We sell surveying instruments from a catalogue to survey firms and university departments. They ask for a quadcopter survey drone with lidar that one person can take to a site and fly, and we expect to sell 150 a year.

1. Take-off mass of 6.5 kg at most with the survey sensors. Other payloads of up to 1.2 kg must go on the same mount in their place.
2. Hover for 24 minutes with the sensors on one 22.2 V battery, drawing about 600 W.
3. Peak thrust of at least 1.4 times the take-off weight, for gusts.
4. Carry the scanner we stock: 103 mm across, 72 mm long, 590 g, 12 V, 8 W. Its end face has a central 1/4-20 thread and two 4 mm pin holes 88.9 mm apart. Also carry our 30 mm cube camera, looking straight down, the inertial board (67 x 60 x 15 mm) and the data logger (70 x 64 x 22 mm).
5. The scanner must see the ground unobstructed to 55 degrees either side of plumb.
6. The survey antenna (27 mm across, 58 mm tall, M12 x 1 stud) needs open sky above it.
7. With its propellers on, the aircraft must stow in a space 800 x 800 mm and 600 mm high, and be made ready without tools.
8. Battery and sensor head must change by hand in the field. The head must not go on the wrong way round.
9. It must work in light rain.
10. It must take a firm landing, equal to a level drop of 50 mm, without lasting damage.
11. The rotors must stop by themselves if their commands cease.
12. Build cost below 4,500 dollars without the survey sensors, with tooling spread over three years.

## Design

**What the numbers ask of the rotors**

A first parts count in affordable materials gives about 7.4 kg, not 6.5 kg, so I size everything for 7.4 kg, or 73 N. Each rotor then hovers at 18 N. A gust reserve of 1.4 asks for 26 N each.

Hover power falls as the propeller grows. With 700 mm propellers I estimate 0.53 N m at 2,080 rpm, which is 115 W at each shaft. With motor and controller losses the aircraft draws about 27 A, or 600 W. A 13 Ah pack holds 289 Wh, and 24 minutes use 240 Wh of it. At equal thrust, 500 mm propellers need 1.4 times the power, about 840 W. That is 336 Wh, more than the pack holds. Propellers of 800 mm would fill the stowage space from wall to wall. So 700 mm it is.

The rotors stand 515 mm from the centre, one arm leading. Neighbouring axes are 728 mm apart, which leaves 28 mm between the discs.

**Getting 1.7 metres into the case**

Rigid arms fail. Even with the propellers off and the cross turned 45 degrees, the pods need a square of 835 mm. I therefore hinge each arm 296 mm out, so that it drops 90 degrees. The pod hangs beside the landing gear and the blades lie across the arm. The folded aircraft is about 700 mm square and 522 mm high.

Full thrust puts 29.5 N x 0.219 m = 6.5 N m on each hinge. Pins working against a stop 10 mm away would see some 650 N. Instead a threaded sleeve, M37 x 1.5, screws along the outer half of the hinge, covers the inner half and jams against its collar. The bending then crosses a joint 38 mm wide. The sleeve opens by hand in five turns. Two rubber washers give friction, meant to keep an unlocked arm from flopping; this must be tried once the rubber has set.

**Arms that are stiff enough, and a pod that closes**

The arm tubes are 34.9 mm 6061 aluminium with 0.7 mm walls. At the tube's inner end 5.7 N m gives only 9 MPa, so stiffness governs, not strength. Inside the body a 1.5 mm wall spar passes through two upright laminate frames. A web below and a bracket above tie it to floor and deck.

I estimate the arms' first bending modes at 20 to 29 Hz, below the rotors' working 35 to 45 Hz. The rotors pass through them on every run-up, and a rotor cut to 70 per cent of hover thrust by a descent or gust is back at 29 Hz. How hard the arms then shake has to be worked out before release. The pod must not add a soft joint of its own under the rotor, so the motor plate has a tail screwed to two bosses in the pod's upper half, which closes the open pod top and brings both halves of the neck into play.

**Motors without gears**

Each rotor is driven directly by a flat outrunner of 150 rpm per volt, or 0.064 N m per amp. Hover needs 0.53 N m against 0.7 continuous. Full thrust, 29.5 N at 2,700 rpm, needs 0.88 N m, or 13.8 A, against a 14 A limit and 0.9 N m. Two 6 x 15 x 5 bearings carry the shaft, and a clip under the lower one holds it against thrust. Air enters through twelve holes under the pod and leaves beneath a turning cap that sheds rain over the pod's rim.

**A body priced for 150 a year**

Laid-up carbon shells and tubes would be lighter and are a step towards 6.5 kg. They also need skilled hand work on every piece, which the cost aim speaks against, though neither way is costed yet. Body shells, spars, arm tubes and skids weigh about 0.75 kg, of which carbon would save some 40 per cent, or 0.3 kg. The lid must stay plastic, because a GNSS receiver looks up through it. Carbon arms are stiffer and a lighter aircraft hovers at lower speed, so the arms' bending modes would have to be estimated anew. The shells and lid are vacuum-formed polycarbonate, 1 mm thick, with draft. Frames, floor and deck are routed from phenolic laminate, which needs no tooling. Small brackets are printed in nylon powder. Pod halves and motor caps, at 600 a year each, earn moulds in PC-ABS. The handle is moulded too, though at 150 a year a print might be cheaper.

**Legs that spring**

Four separate legs would each put some 35 N m into a thin floor. I use two continuous hoops of 7075 tube, 9.5 x 2.1 mm, so each tube carries that moment across between its clamps and the floor sees mainly vertical load.

A leg gives about 0.2 mm per newton. A 50 mm drop then needs 73 N x 73 mm = 5.3 J, which four legs store at 115 N each. The centre of mass lies nearer the front hoop, which takes 64 per cent, or 147 N a leg. With a 240 mm lever and a section modulus of 76.6 mm³ that is about 460 MPa, against a yield of about 500. A beam on the floor spreads the front hoop's load to the body's wall.

**Sensors that see down and come off by hand**

The scanner lies with its axis fore and aft, 147 mm above the ground, so its scan sweeps across the track. The skids, 285 mm out, first appear at 62 degrees off plumb. A round dowel places the scanner and a diamond pin clocks it, so an error in hole distance does not jam it. The camera looks down just behind.

The sensors hang below a bent cradle, from a plate that rests on four silicone isolators inside it. The cradle's brims slide into two rails from port until a sprung plunger drops in, and two thumb screws take out the play. One brim is 3.5 mm wider than the other, so the cradle enters one way only.

**Lid, handle and antenna**

The lid turns 6 degrees and lifts off. Its four hooks pass under horns on the root frames, so the handle carries the aircraft by its spars. A spring leaf stops the lid turning back. The rear hook is wider, which leaves one way to fit it. The survey antenna stands on a mast behind the handle's crown, with its tip 522 mm up and well above the propellers.

**Cables and command**

The battery plug is the isolator. Each arm has a 15 A fuse on the power board. A pair of 16 AWG leads and a screened CAN cable run inside the arm and are tied at both ends. The motors have a CAN bus to themselves, so a payload fault cannot block their commands, and a motor stops when commands cease. The compass sits under the front stub, away from the battery leads.

**Assembly and service**

Frames, spars and hinge forks are bonded into the lower shell before the upper one closes it. Arms, boards, motors, deck and battery follow. The sensor head is built on the bench and slides in next; lid and propellers come last. With its propeller and cap off, a motor lifts out upwards after six screws. With the deck off, the power board and flight controller come out through the lid opening.

**Check against the brief**

1. Mass: missed, about 7.4 kg against 6.5. This is in part the price of aluminium and polycarbonate. Before release 0.9 kg must come out: carbon gives about 0.3 kg. At 6.5 kg the hover takes about 490 W, so an 11 Ah pack lasts the 24 minutes and saves another 0.3 kg. The motors weigh 1.1 kg and then need an eighth less torque, which in proportion saves 0.13 kg. Where the last 0.2 kg comes from has still to be worked out. Otherwise the buyer has to say whether mass or cost may give way. Payload of 1.2 kg: the survey head it replaces weighs about as much, so its thrust depends on the test under 3.
2. Hover of 24 minutes at 600 W: to be tested. The estimate uses 83 per cent of the pack.
3. Thrust: 118 N / 73 N = 1.6 by estimate; to be tested.
4. Sensor fit: met. The bulkhead has the 1/4-20 screw and pins 88.9 mm apart; inertial board and logger take 42 of the 65 mm between chassis and camera.
5. View: met, 62 degrees each side against 55.
6. Antenna: met. It stands from 464 to 522 mm, and nothing else rises above 472 mm.
7. Stowage: met, about 700 x 700 x 522 mm against 800 x 800 x 600, without tools.
8. Battery and head by hand, one way round: met. Turned round, the wide brim fouls the narrow slot by 3 mm, of which side play frees only 2. The head's power and antenna plugs are also screwed up by hand.
9. Rain: missed, and still to be tested. The lid has a gasket. The motor controllers sit in the cooling air, so they must be varnished on the bench once their leads are soldered, with plug contacts and screw holes masked. But the sensor cover has open slots and a scanner gap, so spray can reach the logger. Before release, logger and inertial board must get a splash-tight box and pass a rain test in it, and also a hot-day run, as it shuts in their 5 W and 3.5 W. How the five cables that leave the box are sealed, and how the heat gets out, has still to be worked out.
10. Landing: to be tested. The front hoop comes within 8 per cent of yield on an estimated spring rate, so its stress has to be worked out anew with the tube's least yield, and a larger tube chosen if it fails. Clamps, tees and floor are unproven.
11. Stop on lost commands: to be tested.
12. Cost: not costed. Parts, labour and tooling, spread over 450 aircraft, must be priced against the 4,500 dollars before release. Formed shells, routed laminate, plain aluminium tube and printed brackets serve it.

Before free flight, the first airframe must be swept to 2,700 rpm on a tether, because the rotors cross the arms' resonances. The model does not yet have the changes called for under 1 and 9: it still has the aluminium and polycarbonate parts, the 13 Ah pack and the heavier motors, and it lacks the controllers' varnish and the splash-tight box for logger and inertial board.

design.py (build123d, millimetres) builds the pieces and their assembly, and ends with product, the parts list, where each made piece names the folder of its shop programs. Its other words: bodies: what moves as one, the first standing still; joins: how the copies of a body hold; joints: a tree, each at 0 in the pose drawn; stops: copies that meet at the end of a range; cables: drawn only; order: each copy with the way it comes from, and how far; show: about six seconds of the product at work; limbs: a latch, tab or flap that bends as part of its piece; yearly: how many are made in a year; spec: the ratings, loads, sizes and flows of such a product; drives: what moves each axis; tools: tool points with their payload; balances: it walks, flies, swims or balances; harnesses: wires and cables with their ends, holds and runs, cut to length. Part 1 of 4:

FILE: design.py
"""Survey quadcopter with lidar: plus layout, nose toward -y, four folding arms, direct-drive rotors."""
import functools
import math

from build123d import *


UP = (Align.CENTER, Align.CENTER, Align.MIN)
DOWN = (Align.CENTER, Align.CENTER, Align.MAX)
BOND, PAINT_T = 0.1, 0.04  # glue line, paint film

# ---- Layout
ROTOR_R = 515
ARM_Z = 322
ARMS = {"front": -90, "port": 0, "rear": 90, "starboard": 180}
BLADE_ANGLES = {"front": 73, "port": -65, "rear": 10, "starboard": 0}  # from each arm's own axis

WALL = 1
DRAFT = 1.5
BODY_R = 163
EDGE_R = 160
BELLY_Z = 281
BELLY_FILLET = 6
RIM_Z = 350
RIM_FILLET = 2.5
OPENING_R = 138
STUB_END, STUB_BLEND = 269, 8
STUB_ROWS = [  # radius, half width, rise, drop
    (140, 41, 24, 35), (165, 31, 22.5, 32), (190, 25, 21, 27), (215, 22, 20.5, 23), (235, 20.7, 20.3, 21), (252, 20.3, 20.3, 20.3), (STUB_END, 20.2, 20.2, 20.2)]
SEAM_BOND = 0.14  # glue line between the shells
STRAP_R, STRAP_ANGLE, STRAP_H = 161.75, 56, 10  # lap strips inside the seam
FLOOR_T = 1
FLOOR_Z = BELLY_Z + WALL
FLOOR_TOP = FLOOR_Z + FLOOR_T
FLOOR_RING = (131, 148)
FLOOR_RAIL = (31, 56)
FLOOR_PAD_R = 103
BEAM_L, BEAM_H, BEAM_END_H, BEAM_T, BEAM_HOLE_X = 264, 22, 6, 3, -12  # over the front hoop
TENON_L, TENON_PLAY, RELIEF_D = 8, 0.1, 1.8  # frames, webs and beam are tenoned into the floor ring
BELLY_T, BELLY_W, BELLY_BAR, BELLY_BEVEL = 2, 114, 24, 1.5
BELLY_WINDOWS = [(-19, 49), (72, 100)]  # from y to y
UNDER_Z = BELLY_Z - BELLY_T
DECK_Z, DECK_T, DECK_R = 343, 2, 114
DECK_TOP = DECK_Z + DECK_T
DECK_SCREW = (103, 19)
DECK_PORT, DECK_PORT_SIZE = (52, 70), (34, 36)  # four cable and finger openings
ROUTED_R = 2  # inside corners of routed pieces
RIVET_D, RIVET_HOLE, RIVET_GRIP = 3, 3.1, 4.4
FORK_RIVET_R, FORK_RIVET_Z = 262, -20.23

# With the give of root and pod, an arm's first bending modes lie under the rotor's 35 to 45 Hz.
TUBE_D, TUBE_WALL, SPAR_WALL = 34.925, 0.7, 1.5  # 1 3/8 inch tube
TUBE_BORE = TUBE_D - 2 * TUBE_WALL
FRAME_IN, FRAME_OUT, FRAME_W, FRAME_T, FRAME_WINDOW, FRAME_WINDOW_AT = 108, 137.5, 46, 2, (15, 14), (10.5, 10)
KEEL_T, HORN_L, HORN_H = 3, 14, 8
KEEL_R = (FRAME_IN + FRAME_T + FRAME_OUT) / 2
SPAR_START, SPAR_END = 98, 275
PEG_D, PEG_Z = 3, 12  # clock the deck bracket on the inner frame
ARM_DOWEL_D, ARM_DOWEL_L, ARM_DOWEL_HOLE, ARM_DOWEL_EDGE = 2, 4, 2.05, 9  # clock tongue and pod in the tube
TIE_BAR_Z, TIE_BAR_W, TIE_BAR_T, ROOT_TIE_R = -10, 6, 1.5, 91  # the bars that the arm cables are tied to

# ---- Fold: x runs outward from the pin
FOLD_R = 296
COLLAR_D, COLLAR_W = 42.5, 8
COLLAR_X = STUB_END - FOLD_R
FORK_START, FORK_SPIGOT_D, FORK_BORE, FORK_THROAT = -41, 38, 34, 24
LAND_D, LAND_START = 38, COLLAR_X + COLLAR_W
SEAL_D, SEAL_CORD, SEAL_X, SEAL_GROOVE = 36.5, 1, -17.5, 1.3
KNUCKLE = 10  # pin to the fork's face, and half the tongue's height
FORK_NOSE, FORK_GAP = 8, 27.4
TONGUE_W, TONGUE_GAP, TONGUE_BORE, TONGUE_NOSE, CABLE_BORE = 25.8, 17.8, 31.3, 12, 17
FRICTION_WASHER = (15, 5.2, 1)  # rubber, squeezed to 0.8 between the cheeks: two hold the arm with 1.5 N m
TONGUE_FACE, TUBE_START, TONGUE_END = 20, 27, 45
LOCK_D, LOCK_PITCH = 37, 1.5  # M37 x 1.5
LOCK_PLAY = 0.15  # the tongue's thread is cut so much under size, which leaves room for both anodic coats
TONGUE_D = LOCK_D - LOCK_PLAY
FOLD_WEB = 2.5
PIN_D, PIN_L, PIN_START = 5, 10, 8.4
SLEEVE_D, SLEEVE_BORE, SLEEVE_END, SLEEVE_TAIL_D, SLEEVE_CHAMFER = 40, 38.1, 30, 39.2, 0.3
SLEEVE_TRAVEL = 41
FOLD_ANGLE = 90

# ---- Pod and motor: z runs up from the arm's axis
POD_R, POD_BOTTOM, POD_TOP = 53.5, -29, 27  # two mouldings with a seam at the widest line
POD_ROWS, POD_END_LEAN = {1: [(51, POD_TOP)], -1: [(51, -19), (44, POD_BOTTOM)]}, {1: 9, -1: 50}  # radius and height; the wall's last angle
POD_WALL, POD_COLLAR_WALL, POD_NECK, POD_SPIGOT, POD_FLARE, POD_TIE_X = 1.2, 1.4, 62, 20, (-46, 23), -46
POD_BLEND, POD_FLOOR_FILLET = 3, 2  # where the neck meets the barrel, and inside where the wall meets the floor
WINDOW_D, WINDOW_T, DRAIN_D = 80, 1, 3
INLET_R, INLET_D, INLETS = 20, 6.5, 12  # cooling air comes in under the pod and leaves under the cap's rim
LIGHT_RING_D, LIGHT_RING_H, LENS_R, LENS_D, LIGHTS = 87, 3.5, 35, 5, 6
ESC_D, ESC_Z, ESC_SCREW_R, BOARD_T = 78, -20, 35, 1.6
ESC_PADS, ESC_PAD_D = [(-24, 3), (-24, -3)], 2.15
MOTOR_Z = 14
MOTOR_PLATE_T, MOTOR_PLATE_HUB, MOTOR_PLATE_SPOKE, PLATE_SCREW_R = 3.04, 44, 8, 45
MOTOR_PLATE_Z = MOTOR_Z - MOTOR_PLATE_T
TAIL_SCREW_R, TAIL_ANGLE, TAIL_PLAY = 44.5, 20, 0.6  # the plate's tail is screwed to two bosses in the collar, at the neck's mouth
TAIL_WEB_L, TAIL_WEB_T, TAIL_WEB_FILLET, TAIL_WEB_LEAN = 18, 3, 0.5, 3
MOTOR_STANDOFF_H = 25
POD_BOSS_Z = MOTOR_PLATE_Z - MOTOR_STANDOFF_H
MOTOR_SCREW_R = 16  # four M3 on a 32 circle
BEARING_BORE, BEARING_D, BEARING_W, BEARING_RACE = 6, 15, 5, 8.9  # 696
BEARING_GAP, BEARING_LIP_D, SPACER_D = 8, 12.6, 14.9
BASE_D, BASE_H, BASE_FLOOR, BASE_TUBE_D, BASE_POCKET_D, BASE_VENT_D = 50.5, 19, 4, 18, 45.5, 10
STATOR_D, STATOR_BORE, STATOR_H, STATOR_Z, STATOR_TEETH, COIL_RISE = 75, 48, 9, 21.5, 24, 2.5
AIR_GAP, MAGNET_T, POLES = 0.4, 2, 28
RING_BORE = STATOR_D + 2 * (AIR_GAP + MAGNET_T)
RING_D, RING_Z, RING_H = 83, 20.5, 13
BELL_D, BELL_Z, BELL_T, BELL_SKIRT, BELL_BORE, BELL_HUB_D, BELL_HUB_H = 82, 34, 2.5, 3.3, 77.4, 30, 6.5
BELL_SPOKES, BELL_SPOKE_W, BELL_WINDOW = 6, 6.5, (17, 37)
SHIM_D, SHIM_BORE, SHIM_T = 8, 6.1, 1
SHAFT_END, SPIGOT_D, SPIGOT_H, CLIP_GROOVE, CLIP_T = 10.5, 8, 3.5, 5, 0.7
CAP_R, CAP_Z, CAP_TOP, CAP_FILLET, CAP_WALL, CAP_SCREW_R = 51.5, 28.2, 39, 8, 1, 28

# ---- Propeller: 27.5 x 7.5 inch
PROP_Z = BELL_Z + BELL_HUB_H
PROP_HUB_D, PROP_HUB_H, PROP_SCREW_R, BLADE_EDGE = 36, 4.4, 11.5, 0.8
BLADE_ROWS = [  # radius, chord, pitch angle, thickness, camber, rise
    (9, 26, 0, 4, 0, 0), (35, 29, 5, 4, 0.3, 1), (62, 43, 14, 3.6, 1.2, 2), (97, 55, 17, 3, 2.2, 2), (145, 55, 12, 2.6, 2.4, 2),
    (200, 49, 8.5, 2.2, 2.1, 3), (255, 40, 7, 1.8, 1.6, 4), (305, 31, 5.5, 1.5, 1.1, 5), (335, 22, 5, 1.3, 0.6, 6), (350, 10, 5, 1.1, 0.2, 6.5)]
CLAMP_T, CLAMP_L, CLAMP_W = 1.52, 34, 14

# ---- Lid
LID_Z, LID_TOP, LID_TOP_R, LID_WAIST, LID_FILLET = 350.4, 420, 116, (143, 388), 12
GASKET, GASKET_T = (151.5, 155.5), 4  # soft foam, squeezed to 2.8
LID_RING_Z, LID_RING, LID_RING_T = 352.8, (146, 157.7), 1.5
HOOK_AT, HOOK_STOP, HOOK_SPAN, HOOK_R, NOTCH_R, LID_TURN = -19.5, 4, 9.5, 145, 147.5, 6  # bayonet
HOOK_PLAY, HOOK_WEB, HOOK_TOE, HOOK_RAMP, HOOK_WALL, HOOK_H = 0.5, 3, 3.5, (4, 1.2), 1.5, 38
HOOK_KEY = 3  # the rear hook and its notch are so many degrees wider
LATCH_AT, LATCH_Z, LATCH_W, LATCH_T, LATCH_BEND, LATCH_CORNER = -45, 369, 20, 0.46, 2, 3
LATCH_HEAD, LATCH_RIVET_Y, LATCH_EYE_D, LATCH_LIFT = 6, 4.5, 7.2, 7
LATCH_LEGS = [(21, 0), (13, -23), (6, 22)]  # from the rivets to the finger tab: length, and angle from the lid's skin
KEEPER_Z, KEEPER_D, KEEPER_HOLE, KEEPER_TIP_R, KEEPER_RAMP = 343.3, 6, 6.2, 162.7, 24
BACKING_W, BACKING_H = 22, 14  # inside the skin, behind latch and keeper
LANYARD_D, LANYARD_HOLE, LANYARD_EYE, LANYARD_DECK_AT = 2, 3, (143, 14), (-40, 99)
HANDLE_TOP, HANDLE_R, HANDLE_EDGE_R, HANDLE_W, HANDLE_FILLET, HANDLE_SKIN, HANDLE_FOOT_Z = 470, 165, 149, 104, 3, 1.6, 413
HANDLE_SCREW = (32, 98)
CROWN_D, CROWN_FILLET = 30, 0.8
MAST_Y, MAST_D, MAST_TOP, MAST_BORE, MAST_THREAD, MAST_STUD = 91, 18, 464, 11, 14, 12  # the bore passes an SMA plug
ANTENNA_D, ANTENNA_TOP, ANTENNA_THREAD, ANTENNA_STUD = 27, 522, 12, 7

SKID_X, SKID_Z, SKID_D, SKID_WALL, SKID_FRONT, SKID_REAR = 285, 7.6, 12.7, 0.7, -283, 324
SKID_SLEEVE_L, SKID_SLEEVE_D, SKID_CAP_L = 72, 14.8, 7
HOOP_YS, HOOP_Z, HOOP_BEND, HOOP_D, HOOP_WALL, HOOP_FOOT_Z = (-65, 115), 270, 238, 9.525, 2.1, 15
TEE_L, TEE_H, TEE_NECK_D = 28, 23, 12.4
LEG_CLAMP_X, LEG_CLAMP_W, LEG_CLAMP_L, LEG_SCREW_Y, LEG_JAW_H, LEG_SLIT = 38, 13, 26, 9, 7, 2

# ---- Under the stubs and the belly
RADOME_R, RADOME_D, RADOME_Z, RADOME_FILLET = 214, 42, 216, 14
COMPASS_R, COMPASS_L, COMPASS_W, COMPASS_Z = 196, 58, 36, 255
FAIRING_WALL, FAIRING_TOP, COMPASS_CORNER = 1, -11, 7
SADDLE_W, SADDLE_PLAY, SADDLE_EDGE, SADDLE_SCREW_Z, WEEP_D = 5.5, 0.3, 4, -27, 2
STUB_HOLES, STUB_HOLE_D = [(0, -180), (-201, 0)], 9
COMPASS_BOARD, COMPASS_SCREW_X, COMPASS_BOSS_H = (46, 24), 19, 8
RECEIVER = (9, 20, 48)
WHIP_AT, WHIP_TIP_Z, WHIP_D = (-98, 98), 88, 13
COAX_AT, UMBILICAL_AT = (67, 26), (-67, 26)
DECK_SOCKET_AT, SERVICE_SOCKET_AT, LID_TIE_AT = (85, 50), (-80, -60), (-50, 70)
USB_THREAD, USB_CLEAR, USB_FLATS, USB_REACH, USB_TAIL = 12, 12.3, 15, 9, 10  # USB-C panel sockets
SMA_D, SMA_PITCH, SMA_CLEAR, SMA_REACH = 6.35, 0.706, 6.6, 11  # SMA, 1/4-36

# ---- Electronics in the body
STANDOFF_H = 8
POWER_W, POWER_CORNER, POWER_SCREW, POWER_Z = 110, 12, 43, FLOOR_TOP + STANDOFF_H
ARM_OUTLET_R, BATTERY_PADS, BATTERY_PAD_D = 44, [(18, 48), (32, 48)], 4.4
SOFT_MOUNT_D, SOFT_MOUNT_H = 7, 13
CONTROLLER_W, CONTROLLER_SCREW, CONTROLLER_Z = 62, 26.5, POWER_Z + BOARD_T + SOFT_MOUNT_H
MODEM_AT, MODEM, MODEM_SCREW_Y = (-84, 62), (28, 50, 6), 21
BATTERY, BATTERY_Y, BATTERY_STRAP_X, BATTERY_STRAP_W, BATTERY_STRAP_T = (192, 76, 62), -6, 24, 20, 1.2
BATTERY_SOCKET_Z = 36
GNSS_Y, GROUND_PLANE_D, GROUND_PLANE_T, GNSS_POST_X, GNSS_D, GNSS_H = -82, 64, 0.61, 26, 40, 13
POST_D, POST_H, GNSS_POST_H = 6, 30, 55  # the receiver looks over the battery

# ---- Payload mount
MOUNT_Y, MOUNT_SQUARE = 15, 100  # four M4 on a 100 square
RAIL_IN, RAIL_OUT, RAIL_H, RAIL_SLOT, RAIL_PLAY, RAIL_CORNER = 36, 54.5, 5.5, 1.5, 0.5, 2.5
RAIL_BACK, RAIL_THROAT, RAIL_MOUTH, RAIL_FLARE, RAIL_BEVEL, LEAD_IN = -60, 63, 69, 4, 2, 30  # the cradle enters from +x
CRADLE_W, CRADLE_L, CRADLE_T, CRADLE_BEND, CRADLE_Z = 76, 68, 1.21, 1.5, 221.6
CRADLE_H = UNDER_Z - CRADLE_Z
BRIM_L, BRIM_WEB, BRIM_CORNER, BRIMS = 110, 19, 3, {-1: 42, 1: 45.5}  # unequal, so that the cradle enters one way round only
LOCK_SCREW_X, LOCK_SCREW_Y, LOCK_SCREW_L = -48, 40, 12
CATCH_Y, CATCH_DROP, CATCH_LUG, CATCH_HOLE_D, CATCH_TAB = 50, 14, (16, 8, 21), 5, (3, 10, 10)  # tab: root, ramp, height
CATCH_THREAD, CATCH_REACH, CATCH_PIN_D, CATCH_TRAVEL = 8, 15, 4, 4  # index plunger M8 x 1
ISOLATOR_AT, ISOLATOR_D, ISOLATOR_H, POST_HOLE_D = (27, 21), 14, 15, 11
HANGER_Z, HANGER_T = CRADLE_Z + CRADLE_T + ISOLATOR_H, 1.9

# ---- Payload
COVER_ROWS = [  # height, nose, tail, half width at the nose and at the tail
    (108, -98, 141, 63, 73), (130, -96, 139.5, 61.7, 71.7), (152, -92, 136.5, 60.3, 70.3), (174, -83, 129, 58.5, 68.5),
    (192, -70, 118, 55, 64), (205, -54, 105, 49, 56), (214, -30, 84, 35, 40)]
TRAY_ROWS = [(93, -80, 124, 46, 55), (99, -91, 135, 57, 66), (107.8, -97.5, 140.5, 62.5, 72.5)]
COVER_Z, COVER_TOP, TRAY_Z = COVER_ROWS[0][0], COVER_ROWS[-1][0], TRAY_ROWS[0][0]
COVER_WALL, COVER_FULLNESS = 1.2, 3  # the cover's flanks have draft down to the rim
NOTCH_W, NOTCH_TOP = 45, 150
COVER_PORT, COVER_PORT_SIZE = (49, 50), (14, 24)
VENT_W, VENTS = 4, [(90, 155, 50, -48), (-29, 199, 18, 57)]  # y, z, length, angle
COVER_SCREWS = [(x, y) for x in (-20, 20) for y in (-14, 62)]
COVER_SPACER_H, COVER_POST_HOLE = 5, 7
TRAY_SCREW_YS, TRAY_SCREW_Z, TAB_W, TAB_H, TAB_T, TAB_GAP = (-56, 20, 96), 113, 8, 12, 6, 0.3
LIDAR_Y, LIDAR_Z, LIDAR_D, LIDAR_L, LIDAR_WINDOW = -20, 147, 103, 72, 38
LIDAR_DOWELS, LIDAR_DOWEL_D, LIDAR_DOWEL_L, LIDAR_THREAD = 88.9, 4, 10, 6.35  # 1/4-20
DIAMOND_SHANK, DIAMOND_LAND, DIAMOND_FLANK = 3, 1, 30  # a round dowel places the scanner and a diamond pin clocks it: their distance may be 0.14 out
PIN_PRESS = 0.02
LIDAR_PIN_SEATS = [(LIDAR_DOWELS / 2, LIDAR_DOWEL_D), (-LIDAR_DOWELS / 2, DIAMOND_SHANK)]
BULKHEAD_Y, BULKHEAD_T, BULKHEAD_W, BULKHEAD_FOOT, BULKHEAD_SCREW_X = LIDAR_Y + LIDAR_L / 2, 6, 44, 49.5, 15
CHASSIS_T, CHASSIS_W, CHASSIS_SPAN = 3.04, 66, (-20, 88)
CHASSIS_Z = HANGER_Z - POST_H - CHASSIS_T
STACK_Y, STACK_HOLES, STACK_GAP, STACK_H = 57, (56, 52), 3, 15
INERTIAL, LOGGER, MODULE_EAR = (67, 60, 15), (70, 64, 22), 2
INERTIAL_Z = CHASSIS_Z - STACK_GAP
LOGGER_Z = INERTIAL_Z - MODULE_EAR - STACK_H
TIE_MOUNT, TIE_MOUNT_Y, TIE_MOUNT_Z = (12.5, 12.5, 3.2), 52, LOGGER_Z - 14
CAMERA, CAMERA_Z, CAMERA_SCREW_X, LENS_BARREL = 30, 125, 8, (27, 15)
DATA_SOCKET_AT, DATA_SOCKET_Z, DATA_WELL_D, DATA_WELL_T = (18, 95), 103, 26, 2

# ---- JST GH sockets of the bought units, in their own coordinates: pins, mouth, the way out
SOCKETS = {
    "receiver": (4, (0, 0, RECEIVER[2]), (0, 0, 1)), "modem": (4, (8.5, -MODEM_SCREW_Y, MODEM[2]), (0, 0, 1)),
    "camera": (6, (0, CAMERA / 2, 0), (0, 1, 0)), "inertial": (6, (0, INERTIAL[1] / 2, -6), (0, 1, 0)),
    "logger feed": (4, (0, 6, -LOGGER[2]), (0, 0, -1)), "logger lidar": (8, (18, 13, -LOGGER[2]), (0, 0, -1)),
    "logger camera": (6, (0, 26, -LOGGER[2]), (0, 0, -1)), "logger inertial": (6, (0, LOGGER[1] / 2, -14), (0, 1, 0)),
    "logger data": (5, (-15, 18, -LOGGER[2]), (0, 0, -1))}
MODEM_AERIAL = (8.5, MODEM_SCREW_Y, 2.9)  # U.FL

# ---- Holes, bosses and ribs
M3_CLEAR, M4_CLEAR, INSERT_D, INSERT_L, INSERT_HOLE, TAPPING_PILOT, TAPPING_CLEAR = 3.4, 4.5, 4, 6, 7, 1.7, 2.5
M3_WASHER, M4_WASHER, M14_WASHER, LARGE_WASHER = (7, 3.2, 0.5), (9, 4.3, 0.8), (28, 15, 2.5), (9, 3.2, 0.8)
BOSS_D, RIB_T, RIB_DRAFT = 8, 1, 0.6


# ---- Patterns and outlines that several pieces share

def polar(radius, angle):
    return radius * math.cos(math.radians(angle)), radius * math.sin(math.radians(angle))


def corners(x, y, centre_y=0):
    return [(i * x, centre_y + j * y) for j in (-1, 1) for i in (-1, 1)]


def circle_of(radius, count=4, start=45):
    return [polar(radius, start + k * 360 / count) for k in range(count)]


LEG_SCREWS = [spot for y in HOOP_YS for spot in corners(LEG_CLAMP_X, LEG_SCREW_Y, y)]
RAIL_SCREWS = corners(MOUNT_SQUARE / 2, MOUNT_SQUARE / 2, MOUNT_Y)
DECK_SCREWS = [tuple(Vector(DECK_SCREW[0], side * DECK_SCREW[1]).rotate(Axis.Z, a))[:2] for a in ARMS.values() for side in (-1, 1)]
POSTS = [(-ISOLATOR_AT[0], 0), (ISOLATOR_AT[0], 0), (0, -ISOLATOR_AT[1]), (0, ISOLATOR_AT[1])]
MOUNT_POSTS = [(x, MOUNT_Y + y) for x, y in POSTS]
STACK = corners(STACK_HOLES[0] / 2, STACK_HOLES[1] / 2, STACK_Y)
BULKHEAD_SCREWS = [(side * BULKHEAD_SCREW_X, BULKHEAD_Y + BULKHEAD_T / 2) for side in (-1, 1)]
GNSS_POSTS = [(side * GNSS_POST_X, GNSS_Y) for side in (-1, 1)]
MODEM_SCREWS = [(MODEM_AT[0], MODEM_AT[1] + side * MODEM_SCREW_Y) for side in (-1, 1)]
RAIL_HOLES = [*corners(MOUNT_SQUARE / 2, MOUNT_SQUARE / 2)[2:], (LOCK_SCREW_X, LOCK_SCREW_Y)]
PEGS = [(side * DECK_SCREW[1], PEG_Z) for side in (-1, 1)]
LATCH_RIVETS = [(0, side * LATCH_RIVET_Y) for side in (-1, 1)]
TAIL_X, TAIL_Y = polar(TAIL_SCREW_R, 180 - TAIL_ANGLE)
TAIL_SCREWS = [(TAIL_X, side * TAIL_Y) for side in (-1, 1)]
PLATE_SCREWS = circle_of(PLATE_SCREW_R) + TAIL_SCREWS
FLOOR_HOLES = [(LEG_SCREWS, M3_CLEAR), (RAIL_SCREWS, M4_CLEAR)]
BELLY_HOLES = FLOOR_HOLES + [([WHIP_AT, COAX_AT], SMA_CLEAR), ([UMBILICAL_AT], 10.2), (STUB_HOLES, STUB_HOLE_D), (circle_of(FORK_RIVET_R, start=0), RIVET_HOLE)]
LID_HOLES = [(corners(*HANDLE_SCREW), M3_CLEAR), ([(0, MAST_Y)], MAST_THREAD + 0.5)]


def sector(inner, outer, start, end):
    """Part of a ring, between two angles."""
    with BuildSketch() as sketch:
        with BuildLine():
            for radius in (inner, outer):
                CenterArc((0, 0), radius, start, end - start)
            for angle in (start, end):
                Line(polar(inner, angle), polar(outer, angle))
        make_face()
    return sketch.sketch


def turned(steps, axis=Axis.Z):
    """A round body from its (diameter, place along the axis) corners."""
    with BuildPart() as body:
        with BuildSketch(Plane.XZ):
            with BuildLine():
                Polyline([(d / 2, at) if axis == Axis.Z else (at, d / 2) for d, at in steps], close=True)
            make_face()
        revolve(axis=axis)
    return body.part


def tube(outside, bore, length):
    with BuildPart() as piece:
        with BuildSketch():
            Circle(outside / 2)
            Circle(bore / 2, mode=Mode.SUBTRACT)
        extrude(amount=length)
    return piece.part


def tenon():
    """Adds a tenon under the edge of the outline being sketched; the cutter runs out beside its root."""
    Rectangle(TENON_L, FLOOR_T - BOND, align=(Align.CENTER, Align.MAX))
    with GridLocations(TENON_L + RELIEF_D, 0, 2, 1):
        Circle(RELIEF_D / 2, mode=Mode.SUBTRACT)


def mortise(thickness):
    """Cuts a tenon's slot along x into the outline being sketched, with a cross cut at each end for its corners."""
    Rectangle(TENON_L + TENON_PLAY, thickness + TENON_PLAY, mode=Mode.SUBTRACT)
    with GridLocations(TENON_L + TENON_PLAY - RELIEF_D, 0, 2, 1):
        SlotCenterToCenter(thickness + TENON_PLAY, RELIEF_D, rotation=90, mode=Mode.SUBTRACT)


def lead_in(x, z):
    """Cuts a bevel into the piece being built, which falls toward +x and ends at this x and z."""
    split(bisect_by=Plane((x, 0, z)).rotated((0, LEAD_IN, 0)), keep=Keep.BOTTOM)


# ---- Body

@functools.cache
def stub(side, inset=0, skirt=0):
    """Half an arm stub above (1) or below (-1) the seam; a skirt carries it past the seam and past its end."""
    lean = math.tan(math.radians(DRAFT))
    with BuildPart() as half:
        for radius, width, rise, drop in STUB_ROWS:
            w, h = width - inset, side * ((rise if side > 0 else drop) - inset)
            with BuildSketch(Plane.YZ.offset(radius + (inset + skirt) * (radius == STUB_END))):
                with BuildLine():
                    shoulder = w - 2 * lean * abs(h)
                    Bezier((w, 0), (shoulder, 2 * h), (-shoulder, 2 * h), (-w, 0), weights=[3, 1, 1, 3])  # half an ellipse, with draft
                    hem = [(way * (w + lean * skirt), -side * skirt) for way in (-1, 1) if skirt]
                    Polyline((-w, 0), *hem, (w, 0))
                make_face()
        loft()
    return half.part


@functools.cache
def hull(side, inset=0, skirt=0):
    """Half the body with its four stubs, as a solid."""
    lean = math.tan(math.radians(DRAFT))
    height, edge = (RIM_Z - ARM_Z, RIM_FILLET) if side > 0 else (ARM_Z - BELLY_Z, BELLY_FILLET)
    seam, corner = (BODY_R - inset, 0), (EDGE_R - inset, side * (height - inset))
    arm_stub = stub(side, inset, skirt)
    with BuildPart() as half:
        with BuildSketch(Plane.XZ.rotated((0, 0, 45))) as profile:
            with BuildLine():
                TangentArc(seam, corner, tangent=(-lean, side))
                hem = [(seam[0] + lean * skirt, -side * skirt)] if skirt else []
                Polyline(corner, (0, corner[1]), (0, -side * skirt), *hem, seam)
            make_face()
            fillet(profile.vertices().sort_by_distance(corner)[0], edge - inset)
        revolve()
        with PolarLocations(0, len(ARMS)):
            add(arm_stub)
        roots = half.edges().filter_by(GeomType.BSPLINE).filter_by(lambda e: (e @ 0.5).length < BODY_R + 5 and e.bounding_box().size.Z > 0.5)
        fillet(roots, STUB_BLEND + inset)
    return half.part


def shell_blank(side):
    """A half of the body as it is formed, trimmed for the glue lines at the seam and at the collars."""
    outside, room = hull(side), hull(side, WALL, 2)
    with BuildPart() as shell:
        add(outside)
        add(room, mode=Mode.SUBTRACT)
        with Locations((0, 0, side * SEAM_BOND / 2)):
            Box(2 * (STUB_END - BOND), 2 * (STUB_END - BOND), BODY_R, align=UP if side > 0 else DOWN, mode=Mode.INTERSECT)
    return shell.part


def make_lower_shell():
    blank = shell_blank(-1)
    with BuildPart() as shell:
        add(blank)
        with BuildSketch():
            for spots, d in BELLY_HOLES:
                with Locations(spots):
                    Circle(d / 2)
        extrude(amount=UNDER_Z - ARM_Z, mode=Mode.SUBTRACT)
    return shell.part


def opening():
    """The body's opening, with the four notches of the bayonet; only the rear one passes the key hook."""
    notches = [sector(OPENING_R - 5, NOTCH_R, angle + HOOK_AT - LID_TURN - HOOK_KEY * (side == "rear"), angle + HOOK_AT + HOOK_STOP) for side, angle in ARMS.items()]
    with BuildSketch() as sketch:
        Circle(OPENING_R)
        add(notches)
        fillet([v for v in sketch.vertices() if math.hypot(v.X, v.Y) > HOOK_R], ROUTED_R)
    return sketch.sketch


def make_upper_shell():
    blank, mouth = shell_blank(1), opening()
    with BuildPart() as shell:
        add(blank)
        extrude(mouth, RIM_Z - ARM_Z + 1, dir=(0, 0, 1), mode=Mode.SUBTRACT)
        with Locations(Rot(0, 0, LATCH_AT) * Pos(BODY_R, 0, KEEPER_Z - ARM_Z) * Rot(0, 90, 0)):
            Hole(KEEPER_HOLE / 2, 5)
    return shell.part


def make_seam_strap():
    outline = sector(STRAP_R - WALL, STRAP_R, 0, STRAP_ANGLE)
    with BuildPart() as strap:
        extrude(outline, STRAP_H / 2, both=True)
    return strap.part


def make_floor_ring():
    inner, outer = FLOOR_RING
    with BuildPart() as floor:
        with BuildSketch() as plan:
            Circle(outer)
            Circle(inner, mode=Mode.SUBTRACT)
            with GridLocations(sum(FLOOR_RAIL), 0, 2, 1):
                Rectangle(FLOOR_RAIL[1] - FLOOR_RAIL[0], 2 * inner)
            with PolarLocations(FLOOR_PAD_R, 2):  # pads under the root frames
                Rectangle(inner - FLOOR_PAD_R + 2, FRAME_W, align=(Align.MIN, Align.CENTER))
            with PolarLocations(FLOOR_PAD_R, 2, 90):
                Rectangle(inner - FLOOR_PAD_R + 2, sum(FLOOR_RAIL), align=(Align.MIN, Align.CENTER))
            fillet([v for wire in plan.face().inner_wires() for v in wire.vertices()], 2 * ROUTED_R)
            for radius in (FRAME_IN, FRAME_OUT):
                with PolarLocations(radius + FRAME_T / 2, len(ARMS)), Locations(Rot(0, 0, 90)):
                    mortise(FRAME_T)
            with PolarLocations(KEEL_R, len(ARMS)):
                mortise(KEEL_T)
            with Locations((0, HOOP_YS[0])), GridLocations(sum(FLOOR_RAIL), 0, 2, 1):
                mortise(BEAM_T)
            for spots, d in FLOOR_HOLES + [([WHIP_AT], SMA_CLEAR)]:
                with Locations(spots):
                    Circle(d / 2, mode=Mode.SUBTRACT)
        extrude(amount=FLOOR_T)
    return floor.part


def make_floor_beam():
    """Takes the front hoop's landing load out to the body's wall; the compass cable passes through it."""
    with BuildPart() as beam:
        with BuildSketch():
            Polygon((0, 0), (BEAM_L / 2, 0), (BEAM_L / 2, BEAM_END_H), (LEG_CLAMP_X, BEAM_H), (0, BEAM_H), align=None)
            with Locations((sum(FLOOR_RAIL) / 2, 0)):
                tenon()
            mirror(about=Plane.YZ)
            with Locations((BEAM_HOLE_X, BEAM_H / 2)):
                Circle(STUB_HOLE_D / 2, mode=Mode.SUBTRACT)
        extrude(amount=BEAM_T)
    return beam.part


def make_belly_plate():
    """Lies on its back here, turned over about x; its port edge is bevelled for the cradle's brims."""
    length = HOOP_YS[1] - HOOP_YS[0]
    with BuildPart() as plate:
        with BuildSketch():
            with Locations((0, sum(HOOP_YS) / 2)):
                RectangleRounded(BELLY_W, length + LEG_CLAMP_L + 4, 12)
            for front, rear in BELLY_WINDOWS:
                with Locations((0, (front + rear) / 2)):
                    RectangleRounded(BELLY_W - 2 * BELLY_BAR, rear - front, 12, mode=Mode.SUBTRACT)
            for spots, d in FLOOR_HOLES:
                with Locations(spots):
                    Circle(d / 2, mode=Mode.SUBTRACT)
            mirror(about=Plane.XZ, mode=Mode.REPLACE)
        extrude(amount=BELLY_T, dir=(0, 0, 1))
        lead_in(BELLY_W / 2, BELLY_T - BELLY_BEVEL)
    return plate.part


SPAR_SEAT, FRAME_FOOT, HORN_TOP = TUBE_D / 2 + BOND, FLOOR_TOP - ARM_Z, RIM_Z - WALL - BOND


def root_frame(top, horn=0, pegs=()):
    """An upright plate that carries the spar; it lies flat here, the spar's axis at the origin."""
    with BuildPart() as frame:
        with BuildSketch() as outline:
            with Locations((0, FRAME_FOOT)):
                Rectangle(FRAME_W, top - FLOOR_TOP, align=(Align.CENTER, Align.MIN))
            if horn:
                with Locations((-FRAME_W / 2, top - ARM_Z)):
                    Rectangle(horn, HORN_H, align=Align.MAX)
                fillet(outline.vertices().group_by(Axis.Y)[1], ROUTED_R)
            with Locations((0, FRAME_FOOT + FRAME_WINDOW_AT[1])), GridLocations(2 * FRAME_WINDOW_AT[0], 0, 2, 1):
                RectangleRounded(*FRAME_WINDOW, 3, mode=Mode.SUBTRACT)
            Circle(SPAR_SEAT, mode=Mode.SUBTRACT)
            with Locations((0, FRAME_FOOT)):
                tenon()
            if pegs:
                with Locations(pegs):
                    Circle(PEG_D / 2 + BOND, mode=Mode.SUBTRACT)
        extrude(amount=FRAME_T)
    return frame.part


def make_inner_frame():
    return root_frame(DECK_Z, pegs=PEGS)


def make_outer_frame():
    """A hook of the lid catches under its horn, so the handle lifts by the spars."""
    return root_frame(HORN_TOP, HORN_L)


def make_keel_web():
    """Stands between the two frames and takes the spar's bending into the floor."""
    with BuildPart() as web:
        with BuildSketch():
            with Locations((KEEL_R, FRAME_FOOT)):
                Rectangle(FRAME_OUT - FRAME_IN - FRAME_T - 2 * BOND, -FRAME_FOOT - SPAR_SEAT, align=(Align.CENTER, Align.MIN))
                tenon()
        extrude(amount=KEEL_T)
    return web.part


def make_deck_bracket():
    """Caps the spar's inner end and takes its bending into the deck; the arm's cable is tied to its bar."""
    start, deck = SPAR_START - FRAME_T, DECK_Z - ARM_Z
    with BuildPart() as bracket:
        with BuildSketch(Plane.YZ.offset(start)):
            Circle(SPAR_SEAT + 1.5)
        extrude(amount=FRAME_IN - start)
        with Locations([(DECK_SCREW[0], side * DECK_SCREW[1], deck) for side in (-1, 1)]):
            Cylinder(4, deck, align=DOWN)
            Hole(INSERT_D / 2, INSERT_HOLE)
        with BuildSketch(Plane.YZ.offset(FRAME_IN)):
            with Locations(PEGS):
                Circle(PEG_D / 2)
        extrude(amount=FRAME_T, both=True)
        chamfer(bracket.edges().group_by(Axis.X)[-1], 0.4)
        with Locations(Plane.YZ.offset(FRAME_IN)):
            CounterSinkHole(SPAR_SEAT, SPAR_SEAT + 0.5, FRAME_IN - SPAR_START)
        with BuildSketch(Plane.YZ.offset(start)):  # cable mouth
            Circle(SPAR_SEAT - 2.5)
            with Locations((0, TIE_BAR_Z)):
                Rectangle(FRAME_W, SPAR_SEAT, align=(Align.CENTER, Align.MAX), mode=Mode.SUBTRACT)
        extrude(amount=FRAME_T, mode=Mode.SUBTRACT)
        with BuildSketch(Plane.XY.offset(TIE_BAR_Z)):
            with Locations((ROOT_TIE_R, 0)):
                Rectangle(2 * (start - ROOT_TIE_R), TIE_BAR_W)
            with Locations((2 * ROOT_TIE_R - start, 0)):
                Rectangle(2, TIE_BAR_W + 3)
        extrude(amount=-2.5)
    return bracket.part


def make_battery_deck():
    with BuildPart() as deck:
        with BuildSketch():
            Circle(DECK_R)
            with Locations(corners(*DECK_PORT)):
                RectangleRounded(*DECK_PORT_SIZE, 14, mode=Mode.SUBTRACT)
            with Locations(corners(BATTERY_STRAP_X, BATTERY[1] / 2 + ROUTED_R, BATTERY_Y)):
                SlotOverall(BATTERY_STRAP_W + 5, 2 * ROUTED_R, mode=Mode.SUBTRACT)
            with Locations((0, BATTERY_Y)), GridLocations(19, 0, 10, 1):
                SlotOverall(60, 12, rotation=90, mode=Mode.SUBTRACT)
            with Locations((0, DECK_PORT[1])), GridLocations(19, 0, 3, 1):
                SlotOverall(48, 12, rotation=90, mode=Mode.SUBTRACT)
            with Locations((0, -DECK_PORT[1] - 6)), GridLocations(19, 0, 2, 1):
                SlotOverall(40, 12, rotation=90, mode=Mode.SUBTRACT)
            for spots, d in (([DECK_SOCKET_AT], SMA_CLEAR), ([SERVICE_SOCKET_AT], USB_CLEAR), ([LANYARD_DECK_AT], LANYARD_HOLE), (DECK_SCREWS + GNSS_POSTS, M3_CLEAR)):
                with Locations(spots):
                    Circle(d / 2, mode=Mode.SUBTRACT)
        extrude(amount=DECK_T)
    return deck.part


def saddle(plan, radius):
    """A horseshoe, bonded under a stub; the fairing of this plan slips over it and takes two screws."""
    seat, inset = stub(-1, -BOND), FAIRING_WALL + SADDLE_PLAY
    rim = offset(plan, -inset) - offset(plan, -inset - SADDLE_W)
    with BuildPart() as shoe:
        with BuildSketch(Plane.XY.offset(SADDLE_SCREW_Z - SADDLE_EDGE)):
            with Locations((radius, 0)):
                add(rim)
        extrude(amount=FAIRING_TOP - SADDLE_SCREW_Z)
        split(bisect_by=Plane.YZ.offset(radius - SADDLE_EDGE))
        with Locations(Plane((radius, 0, SADDLE_SCREW_Z), z_dir=(0, 1, 0))):
            Hole(TAPPING_PILOT / 2)
        add(seat, mode=Mode.SUBTRACT)
    return shoe.part


def make_radome_saddle():
    return saddle(Circle(RADOME_D / 2), RADOME_R)


def make_compass_saddle():
    return saddle(RectangleRounded(COMPASS_L, COMPASS_W, COMPASS_CORNER + 1), COMPASS_R)


def fairing_holes(radius, bottom):
    """Cuts the screw holes and the weep hole into the fairing being built."""
    with Locations(Plane((radius, 0, SADDLE_SCREW_Z), z_dir=(0, 1, 0))):
        Hole(TAPPING_CLEAR / 2)
    with Locations((radius, 0, bottom + FAIRING_WALL)):
        Hole(WEEP_D / 2, FAIRING_WALL)


def make_radome():
    """Round fairing under the starboard stub, with a pocket for the control receiver."""
    bottom, seat = RADOME_Z - ARM_Z, stub(-1, -BOND)
    with BuildPart() as radome:
        with Locations((RADOME_R, 0, bottom)):
            Cylinder(RADOME_D / 2, FAIRING_TOP - bottom, align=UP)
        fillet(radome.edges().sort_by(Axis.Z)[0], RADOME_FILLET)
        offset(amount=-FAIRING_WALL, openings=radome.faces().sort_by(Axis.Z)[-1])
        with BuildSketch(Plane.XY.offset(bottom + RADOME_FILLET)):  # shelf
            with Locations((RADOME_R, 0)):
                Rectangle(RECEIVER[0] + 3, RADOME_D)
                Circle(RADOME_D / 2 - FAIRING_WALL / 2, mode=Mode.INTERSECT)
        extrude(amount=2)
        with BuildSketch(Plane.XY.offset(bottom + RADOME_FILLET + 2)):
            with Locations((RADOME_R, 0)):
                Rectangle(RECEIVER[0] + 3, RECEIVER[1] + 3)
                Rectangle(RECEIVER[0] + 0.4, RECEIVER[1] + 0.4, mode=Mode.SUBTRACT)
        extrude(amount=12)
        fairing_holes(RADOME_R, bottom)
        add(seat, mode=Mode.SUBTRACT)
    return radome.part


def make_compass_box():
    bottom, seat = COMPASS_Z - ARM_Z, stub(-1, -BOND)
    with BuildPart() as box:
        with BuildSketch(Plane.XY.offset(bottom)):
            with Locations((COMPASS_R, 0)):
                RectangleRounded(COMPASS_L, COMPASS_W, COMPASS_CORNER)
        extrude(amount=FAIRING_TOP - bottom)
        fillet(box.edges().group_by(Axis.Z)[0], 4)
        offset(amount=-FAIRING_WALL, openings=box.faces().sort_by(Axis.Z)[-1])
        with Locations((COMPASS_R, 0, bottom + COMPASS_BOSS_H)), GridLocations(2 * COMPASS_SCREW_X, 0, 2, 1):
            Cylinder(2.8, COMPASS_BOSS_H - 1, align=DOWN)
            Hole(TAPPING_PILOT / 2, 6)
        fairing_holes(COMPASS_R, bottom)
        add(seat, mode=Mode.SUBTRACT)
    return box.part


# ---- Lid

@functools.cache
def dome(inset=0, skirt=0):
    """The lid as a solid, standing on z = 0."""
    rim, corner = (EDGE_R - 1.06 * inset, 0), (LID_TOP_R - 0.4 * inset, LID_TOP - LID_Z - inset)
    with BuildPart() as body:
        with BuildSketch(Plane.YZ) as profile:
            with BuildLine():
                ThreePointArc(rim, (LID_WAIST[0] - 1.2 * inset, LID_WAIST[1] - LID_Z), corner)
                hem = [(rim[0] + 0.3 * skirt, -skirt)] if skirt else []
                Polyline(corner, (0, corner[1]), (0, -skirt), *hem, rim)
            make_face()
            fillet(profile.vertices().sort_by_distance(corner)[0], LID_FILLET - inset)
        revolve()
    return body.part


@functools.cache
def latch_seat():
    """The plane that touches the dome between the latch's rivets; its x runs down the slope."""
    place, normal = dome().find_intersection_points(Axis((0, 0, LATCH_Z - LID_Z), polar(1, LATCH_AT)))[-1]
    return Plane(place, x_dir=Vector(polar(1, LATCH_AT + 90)).cross(normal), z_dir=normal)


def make_lid():
    outside, room, seat = dome(), dome(WALL, 2), latch_seat()
    with BuildPart() as lid:
        add(outside)
        add(room, mode=Mode.SUBTRACT)
        for spots, d in LID_HOLES:
            with Locations(spots):
                Hole(d / 2)
        with Locations(seat), Locations(LATCH_RIVETS):
            Hole(RIVET_HOLE / 2, RIVET_GRIP)
    return lid.part


def make_lid_latch():
    """A leaf across the seam. As the lid turns shut it rides up the keeper and drops over it; a finger lifts its tab to open."""
    path = [Vector(0, LATCH_T / 2)]
    for leg in LATCH_LEGS:
        path.append(path[-1] + polar(*leg))
    eye = (path[1] + path[2]) / 2
    with BuildPart() as latch:
        with BuildSketch(Plane.XZ):
            with BuildLine():
                FilletPolyline(path[0] - (LATCH_HEAD, 0), *path[1:], radius=LATCH_BEND + LATCH_T / 2)
            trace(line_width=LATCH_T)
        extrude(amount=LATCH_W / 2, both=True)
        across = latch.edges().filter_by(lambda edge: math.isclose(edge.length, LATCH_T, abs_tol=0.001)).group_by(Axis.X)
        fillet(across[0] + across[-1], LATCH_CORNER)
        with Locations(LATCH_RIVETS):
            Hole(RIVET_HOLE / 2)
        with Locations(Location((eye.X, 0, eye.Y), (0, -LATCH_LEGS[1][1], 0))):
            Hole(LATCH_EYE_D / 2)
    return latch.part


def make_latch_backing():
    """Bonded inside the dome, it takes the blind ends of the latch's rivets; z = 0 is the latch's seat."""
    skin = latch_seat().to_local_coords(dome(WALL + BOND))
    with BuildPart() as backing:
        with BuildSketch():
            RectangleRounded(BACKING_H, BACKING_W, LATCH_CORNER)
            with Locations(LATCH_RIVETS):
                Circle(RIVET_HOLE / 2, mode=Mode.SUBTRACT)
        extrude(amount=LATCH_T - RIVET_GRIP)
        add(skin, mode=Mode.INTERSECT)
    return backing.part


def make_latch_keeper():
    """A peg through the body's wall, along x, with a ramp for its end; its flange is bonded inside, up against the rim."""
    room = Rot(0, 0, -LATCH_AT) * hull(1, WALL, 2)
    with BuildPart() as keeper:
        with Locations((EDGE_R, 0, KEEPER_Z - ARM_Z)):
            Box(4, BACKING_W, BACKING_H)
        add(Pos(-BOND, 0, -BOND) * room, mode=Mode.INTERSECT)
        with Locations((KEEPER_TIP_R, 0, KEEPER_Z - ARM_Z)):
            Cylinder(KEEPER_D / 2, 8, rotation=(0, 90, 0))
        split(bisect_by=Plane((KEEPER_TIP_R, 0, 0), z_dir=polar(1, -KEEPER_RAMP)), keep=Keep.BOTTOM)
    return keeper.part


def make_lid_ring():
    return tube(2 * LID_RING[1], 2 * LID_RING[0], LID_RING_T)


def make_lid_gasket():
    return tube(2 * GASKET[1], 2 * GASKET[0], GASKET_T)


def lid_hook(key=0):
    """A ribbed bracket, bonded to the dome and its ring. The ramped toe turns under a horn; the heel stops in the notch. z = 0 is the rim."""
    web, toe, seat = OPENING_R - HOOK_PLAY, HORN_TOP - HORN_H - RIM_Z - 0.05, LID_RING_Z + LID_RING_T - RIM_Z
    skin, pad = (Pos(0, 0, LID_Z - RIM_Z) * dome(WALL + inset) for inset in (BOND, HOOK_WALL))
    span, rib, (ramp_l, ramp_h) = HOOK_SPAN + key, math.degrees(HOOK_WALL / web), HOOK_RAMP
    pocket = sector(web - 2 * HOOK_WEB, EDGE_R, rib, span - rib)
    layers = [(sector(web - HOOK_WEB, web, 0, span), toe - HOOK_TOE, seat), (sector(web, HOOK_R, 0, span), toe - HOOK_TOE, toe),
              (sector(web, HOOK_R, 0, HOOK_STOP + key), toe, seat)]
    with BuildPart() as hook:
        with BuildSketch(Plane.XZ):
            Polygon((web - HOOK_WEB, seat), (EDGE_R, seat), (EDGE_R, HOOK_H), (OPENING_R + 1, HOOK_H), (web - HOOK_WEB, seat + HOOK_WEB), align=None)
        revolve(revolution_arc=span)
        add(skin, mode=Mode.INTERSECT)
        add(extrude(Pos(0, 0, seat + HOOK_WEB) * pocket, HOOK_H, dir=(0, 0, 1), mode=Mode.PRIVATE) & pad, mode=Mode.SUBTRACT)
        for outline, low, high in layers:
            extrude(Pos(0, 0, low) * outline, high - low, dir=(0, 0, 1))
        with BuildSketch(Plane.YZ.rotated((0, 0, span)).offset(web - 0.3)):  # lead-in ramp
            Polygon((-ramp_l, toe), (ramp_l, toe - 2 * ramp_h), (ramp_l, toe + 0.5), (-ramp_l, toe + 0.5), align=None)
        extrude(amount=10, mode=Mode.SUBTRACT)
        if key:  # the lanyard is tied through its last rib
            with Locations(Plane.XZ.rotated((0, 0, span))), Locations(LANYARD_EYE):
                Hole(LANYARD_HOLE / 2, 2 * HOOK_WALL)
    return hook.part


def make_lid_hook():
    return lid_hook()


def make_key_hook():
    return lid_hook(HOOK_KEY)


HANDLE_CENTRE = HANDLE_TOP - HANDLE_R - LID_Z


def arch(inset=0, ribs=0):
    """The handle as a solid hoop with its crown; with an inset, the room under its skin."""
    with BuildPart() as hoop:
        with BuildSketch(Plane.XY.offset(HANDLE_CENTRE)) as section:
            Circle(HANDLE_R - inset)
            with Locations((0, HANDLE_EDGE_R - inset)):
                Trapezoid(HANDLE_W - 2 * inset, 30, 84, align=(Align.CENTER, Align.MIN), mode=Mode.INTERSECT)
            fillet(section.vertices().group_by(Axis.Y)[-1], HANDLE_FILLET - inset)
            if ribs:
                with Locations((0, HANDLE_R)), GridLocations(HANDLE_W / 2.6, 0, ribs, 1):
                    Trapezoid(1.6, 7, 87, rotation=180, align=(Align.CENTER, Align.MIN), mode=Mode.SUBTRACT)
        revolve(axis=Axis((0, 0, HANDLE_CENTRE), (1, 0, 0)), revolution_arc=180)
        with Locations((0, 0, HANDLE_CENTRE + HANDLE_R - 1 - inset)):
            Cone(CROWN_D / 2 + 1 - inset, CROWN_D / 2 - 1 - inset, 2.5, align=UP)
        foot, brow = hoop.faces().filter_by(GeomType.CONE).sort_by(SortBy.AREA)[0].edges().filter_by(GeomType.CIRCLE).sort_by(Axis.Z)
        fillet(foot, CROWN_FILLET + inset)
        fillet(brow, CROWN_FILLET + HANDLE_SKIN - inset)
    return hoop.part


def make_handle():
    """An arch that carries the dome's curve over the lid's flat top; ribbed underneath."""
    outside, room, seat = arch(), arch(HANDLE_SKIN, ribs=2), dome()
    feet = [(x, y, LID_TOP - LID_Z) for x, y in corners(*HANDLE_SCREW)]
    with BuildPart() as bosses:
        with Locations(feet):
            Cone(BOSS_D / 2, BOSS_D / 2 + 0.4, 20, align=UP)
            Cone(INSERT_D / 2, INSERT_D / 2 - 0.11, INSERT_HOLE + 4, align=UP, mode=Mode.SUBTRACT)
        with Locations((0, 0, HANDLE_CENTRE)):
            Sphere(HANDLE_R - HANDLE_SKIN / 2, rotation=(0, 90, 0), mode=Mode.INTERSECT)
    with BuildPart() as handle:
        add(outside)
        add(room, mode=Mode.SUBTRACT)
        split(bisect_by=Plane.XY.offset(HANDLE_FOOT_Z - LID_Z))
        add(seat, mode=Mode.SUBTRACT)
        add(bosses.part)
        with Locations((0, MAST_Y)):
            Hole(MAST_D / 2 + 0.25)
    return handle.part

MAST_OUTSIDE = [(MAST_THREAD - 1.4, -MAST_STUD), (MAST_THREAD, 0.7 - MAST_STUD), (MAST_THREAD, -1.5), (MAST_THREAD - 1.4, -1.5),
                (MAST_THREAD - 1.4, 0), (MAST_D, 0), (MAST_D, MAST_TOP - LID_TOP)]


def make_antenna_mast():
    top, tapped = MAST_TOP - LID_TOP, MAST_TOP - LID_TOP - ANTENNA_STUD - 3
    return turned(MAST_OUTSIDE + [(ANTENNA_THREAD, top), (ANTENNA_THREAD, tapped), (MAST_BORE, tapped), (MAST_BORE, -MAST_STUD)])


# ---- Arms and folds

FORK_SPIGOT = [(FORK_SPIGOT_D - 0.8, FORK_START), (FORK_SPIGOT_D, FORK_START + 0.8), (FORK_SPIGOT_D, COLLAR_X), (COLLAR_D - 1, COLLAR_X), (COLLAR_D, COLLAR_X + 0.5)]
FORK_LAND = [(LAND_D - 1, FORK_NOSE), (LAND_D, FORK_NOSE - 1), (LAND_D, LAND_START), (COLLAR_D - 1, LAND_START), (COLLAR_D, LAND_START - 0.5)]
FORK_INSIDE = [(TUBE_D + 0.8, FORK_START), (TUBE_D + 2 * BOND, FORK_START + 0.6), (TUBE_D + 2 * BOND, SPAR_END - FOLD_R), (FORK_BORE, SPAR_END - FOLD_R),
               (FORK_BORE, -KNUCKLE - FOLD_WEB), (FORK_THROAT, -KNUCKLE - FOLD_WEB), (FORK_THROAT, FORK_NOSE)]
TONGUE_OUTSIDE = [(TUBE_BORE - 0.9, TONGUE_END), (TUBE_BORE - 2 * BOND, TONGUE_END - 0.8), (TUBE_BORE - 2 * BOND, TUBE_START), (LOCK_D - 2, TUBE_START),
                  (TONGUE_D, TUBE_START - 1), (TONGUE_D, -KNUCKLE)]
TONGUE_INSIDE = [(TONGUE_BORE, TONGUE_END), (TONGUE_BORE, TONGUE_FACE + FOLD_WEB), (CABLE_BORE, TONGUE_FACE + FOLD_WEB), (CABLE_BORE, -KNUCKLE)]
SLEEVE_OUTSIDE = [(SLEEVE_D - 0.4, LAND_START), (SLEEVE_D, LAND_START + 0.2), (SLEEVE_D, SLEEVE_END - 5),
                  (SLEEVE_TAIL_D, SLEEVE_END - SLEEVE_CHAMFER), (SLEEVE_TAIL_D - 2 * SLEEVE_CHAMFER, SLEEVE_END)]
SLEEVE_INSIDE = [(SLEEVE_BORE + 0.6, LAND_START), (SLEEVE_BORE, LAND_START + 0.8), (SLEEVE_BORE, TONGUE_FACE - 1), (LOCK_D, TONGUE_FACE - 1),
                 (LOCK_D, SLEEVE_END - SLEEVE_CHAMFER), (LOCK_D + 2 * SLEEVE_CHAMFER, SLEEVE_END)]
ARM_TUBE_L = ROTOR_R - POD_NECK - FOLD_R - TUBE_START
SPAR_HOLES, ARM_TUBE_HOLES = [FORK_RIVET_R - SPAR_START], [ARM_DOWEL_EDGE, ARM_TUBE_L - ARM_DOWEL_EDGE]


def drilled_tube(wall, length, hole_d, places):
    """The holes lie in one line on the +x side, which is the underside when fitted."""
    blank = tube(TUBE_D, TUBE_D - 2 * wall, length)
    with BuildPart() as piece:
        add(blank)
        with Locations([Location((TUBE_D / 2, 0, z), (0, 90, 0)) for z in places]):
            Hole(hole_d / 2, 2 * wall)
    return piece.part


def make_spar():
    return drilled_tube(SPAR_WALL, SPAR_END - SPAR_START, RIVET_HOLE, SPAR_HOLES)


def make_arm_tube():
    return drilled_tube(TUBE_WALL, ARM_TUBE_L, ARM_DOWEL_HOLE, ARM_TUBE_HOLES)


def make_fold_fork():
    blank = turned(FORK_SPIGOT + FORK_LAND[::-1] + FORK_INSIDE[::-1], Axis.X)
    with BuildPart() as fork:
        add(blank)
        with BuildSketch(Plane.YZ.offset(SEAL_X)):
            Circle(LAND_D)
            Circle(SEAL_D / 2, mode=Mode.SUBTRACT)
        extrude(amount=SEAL_GROOVE, mode=Mode.SUBTRACT)
        with BuildSketch(Plane.XZ):  # all round the cheeks
            with Locations((-KNUCKLE, 0)):
                Rectangle(COLLAR_D, COLLAR_D, align=(Align.MIN, Align.CENTER))
                SlotCenterToCenter(2 * KNUCKLE, 2 * FORK_NOSE, mode=Mode.SUBTRACT)
        extrude(amount=COLLAR_D, both=True, mode=Mode.SUBTRACT)
        Box(2 * KNUCKLE, FORK_GAP, COLLAR_D, mode=Mode.SUBTRACT)
        with Locations(Plane.XZ):
            Hole((PIN_D + 0.03) / 2)  # runs on the pins
        with Locations((FORK_RIVET_R - FOLD_R, 0, -FORK_SPIGOT_D / 2)):
            Hole(RIVET_HOLE / 2, RIVET_GRIP)
    return fork.part


def make_fold_tongue():
    """Its end stops on the fork's face when straight, its underside when folded."""
    blank = turned(TONGUE_OUTSIDE + TONGUE_INSIDE[::-1], Axis.X)
    with BuildPart() as tongue:
        add(blank)
        split(bisect_by=Plane.YZ.offset(TONGUE_FACE))
        with BuildSketch(Plane.XZ.offset(TONGUE_GAP / 2), Plane.XZ.offset(-TONGUE_W / 2)) as cheek:
            with Locations((-KNUCKLE, 0)):
                Rectangle(KNUCKLE + TONGUE_FACE, 2 * KNUCKLE, align=(Align.MIN, Align.CENTER))
            fillet(cheek.vertices().sort_by_distance((-KNUCKLE, -KNUCKLE))[0], TONGUE_NOSE)
        extrude(amount=(TONGUE_W - TONGUE_GAP) / 2)
        with Locations(Plane.XZ):
            Hole((PIN_D - 0.02) / 2)  # press fit
        with Locations((TUBE_START + ARM_DOWEL_EDGE, 0, -TUBE_BORE / 2)):
            Hole(ARM_DOWEL_HOLE / 2, ARM_DOWEL_L)
    return tongue.part


def make_lock_sleeve():
    """Screws along the tongue's thread, over the fork's land, and jams against the collar; the O-ring's drag keeps it from shaking loose."""
    return turned(SLEEVE_OUTSIDE + SLEEVE_INSIDE[::-1], Axis.X)


# ---- Pods and motors

POD_TIP, POD_SPIGOT_R, POD_FLOOR = -POD_NECK - POD_SPIGOT, TUBE_BORE / 2 - BOND, POD_BOTTOM + WINDOW_T + POD_WALL


def pod_half(side, inset=0):
    """The barrel with its flared neck and spigot, above (1) or below (-1) the seam; with an inset, the room inside."""
    spigot, tip = POD_SPIGOT_R - inset, POD_TIP - inset
    with BuildPart() as half:
        with BuildSketch(Plane.XZ):
            with BuildLine():
                rows = [(POD_R, 0), *POD_ROWS[side]]
                wall = Spline([(r - inset * (1.3 if z < -25 else 1), z) for r, z in rows],
                              tangents=[polar(1, side * (90 + DRAFT)), polar(1, side * (90 + POD_END_LEAN[side]))])
                Polyline(wall @ 1, (0, rows[-1][1]), (0, 0), wall @ 0)
            make_face()
        revolve()
        if inset and side < 0:
            split(bisect_by=Plane.XY.offset(POD_FLOOR))
            fillet(half.faces().sort_by(Axis.Z)[0].edges(), POD_FLOOR_FILLET + POD_WALL - inset)
        with BuildSketch():
            with BuildLine():
                flare = TangentArc((-POD_NECK, spigot if inset else TUBE_D / 2), (POD_FLARE[0], POD_FLARE[1] - 1.3 * inset), tangent=(1, 0))
                steps = [(tip, spigot)] if inset else [(tip + 0.5, spigot), (-POD_NECK, spigot)]
                Polyline(flare @ 1, (POD_FLARE[0], 0), (tip - inset, 0), *steps, flare @ 0)
            make_face()
        revolve(axis=Axis((0, 0, 0), (side, 0, 0)), revolution_arc=180)
        root = half.edges().filter_by(GeomType.BSPLINE).filter_by(lambda e: -POD_R < (e @ 0.5).X < POD_FLARE[0] and side * (e @ 0.5).Z > 1)
        fillet(root, POD_BLEND + inset)
    return half.part


def tail_room():
    """The way down to the collar's bosses, for the motor plate's tail."""
    with BuildPart() as room:
        with BuildSketch(Plane.XY.offset(MOTOR_PLATE_Z)):
            with Locations(TAIL_SCREWS):
                Circle(BOSS_D / 2 + TAIL_PLAY)
        extrude(amount=POD_TOP, taper=-TAIL_WEB_LEAN)
        fillet(room.edges().group_by(Axis.Z)[0], TAIL_WEB_FILLET)
    return room.part


def make_pod_collar():
    outside, room, within, over_bosses = pod_half(1), pod_half(1, POD_COLLAR_WALL), pod_half(1, POD_COLLAR_WALL / 2), tail_room()
    with BuildPart() as bosses:
        with BuildSketch(Plane.XY.offset(MOTOR_PLATE_Z)):
            with Locations(TAIL_SCREWS):
                Circle(BOSS_D / 2)
        extrude(amount=INSERT_HOLE + POD_COLLAR_WALL, dir=(0, 0, -1), taper=RIB_DRAFT)
        with BuildSketch(Plane.XY.offset(MOTOR_PLATE_Z - INSERT_HOLE - 1)):  # their webs
            with PolarLocations(TAIL_SCREW_R, 2, 180 - TAIL_ANGLE, 2 * TAIL_ANGLE, endpoint=True):
                Rectangle(TAIL_WEB_L, TAIL_WEB_T, align=(Align.MIN, Align.CENTER))
        extrude(amount=POD_TOP, taper=-RIB_DRAFT)
        add(within, mode=Mode.INTERSECT)
        with Locations((0, 0, MOTOR_PLATE_Z)), Locations(TAIL_SCREWS):
            Cone(INSERT_D / 2 - 0.13, INSERT_D / 2, INSERT_HOLE, align=DOWN, mode=Mode.SUBTRACT)
    with BuildPart() as collar:
        add(outside)
        add(room, mode=Mode.SUBTRACT)
        add(bosses.part)
        add(over_bosses, mode=Mode.SUBTRACT)
    return collar.part
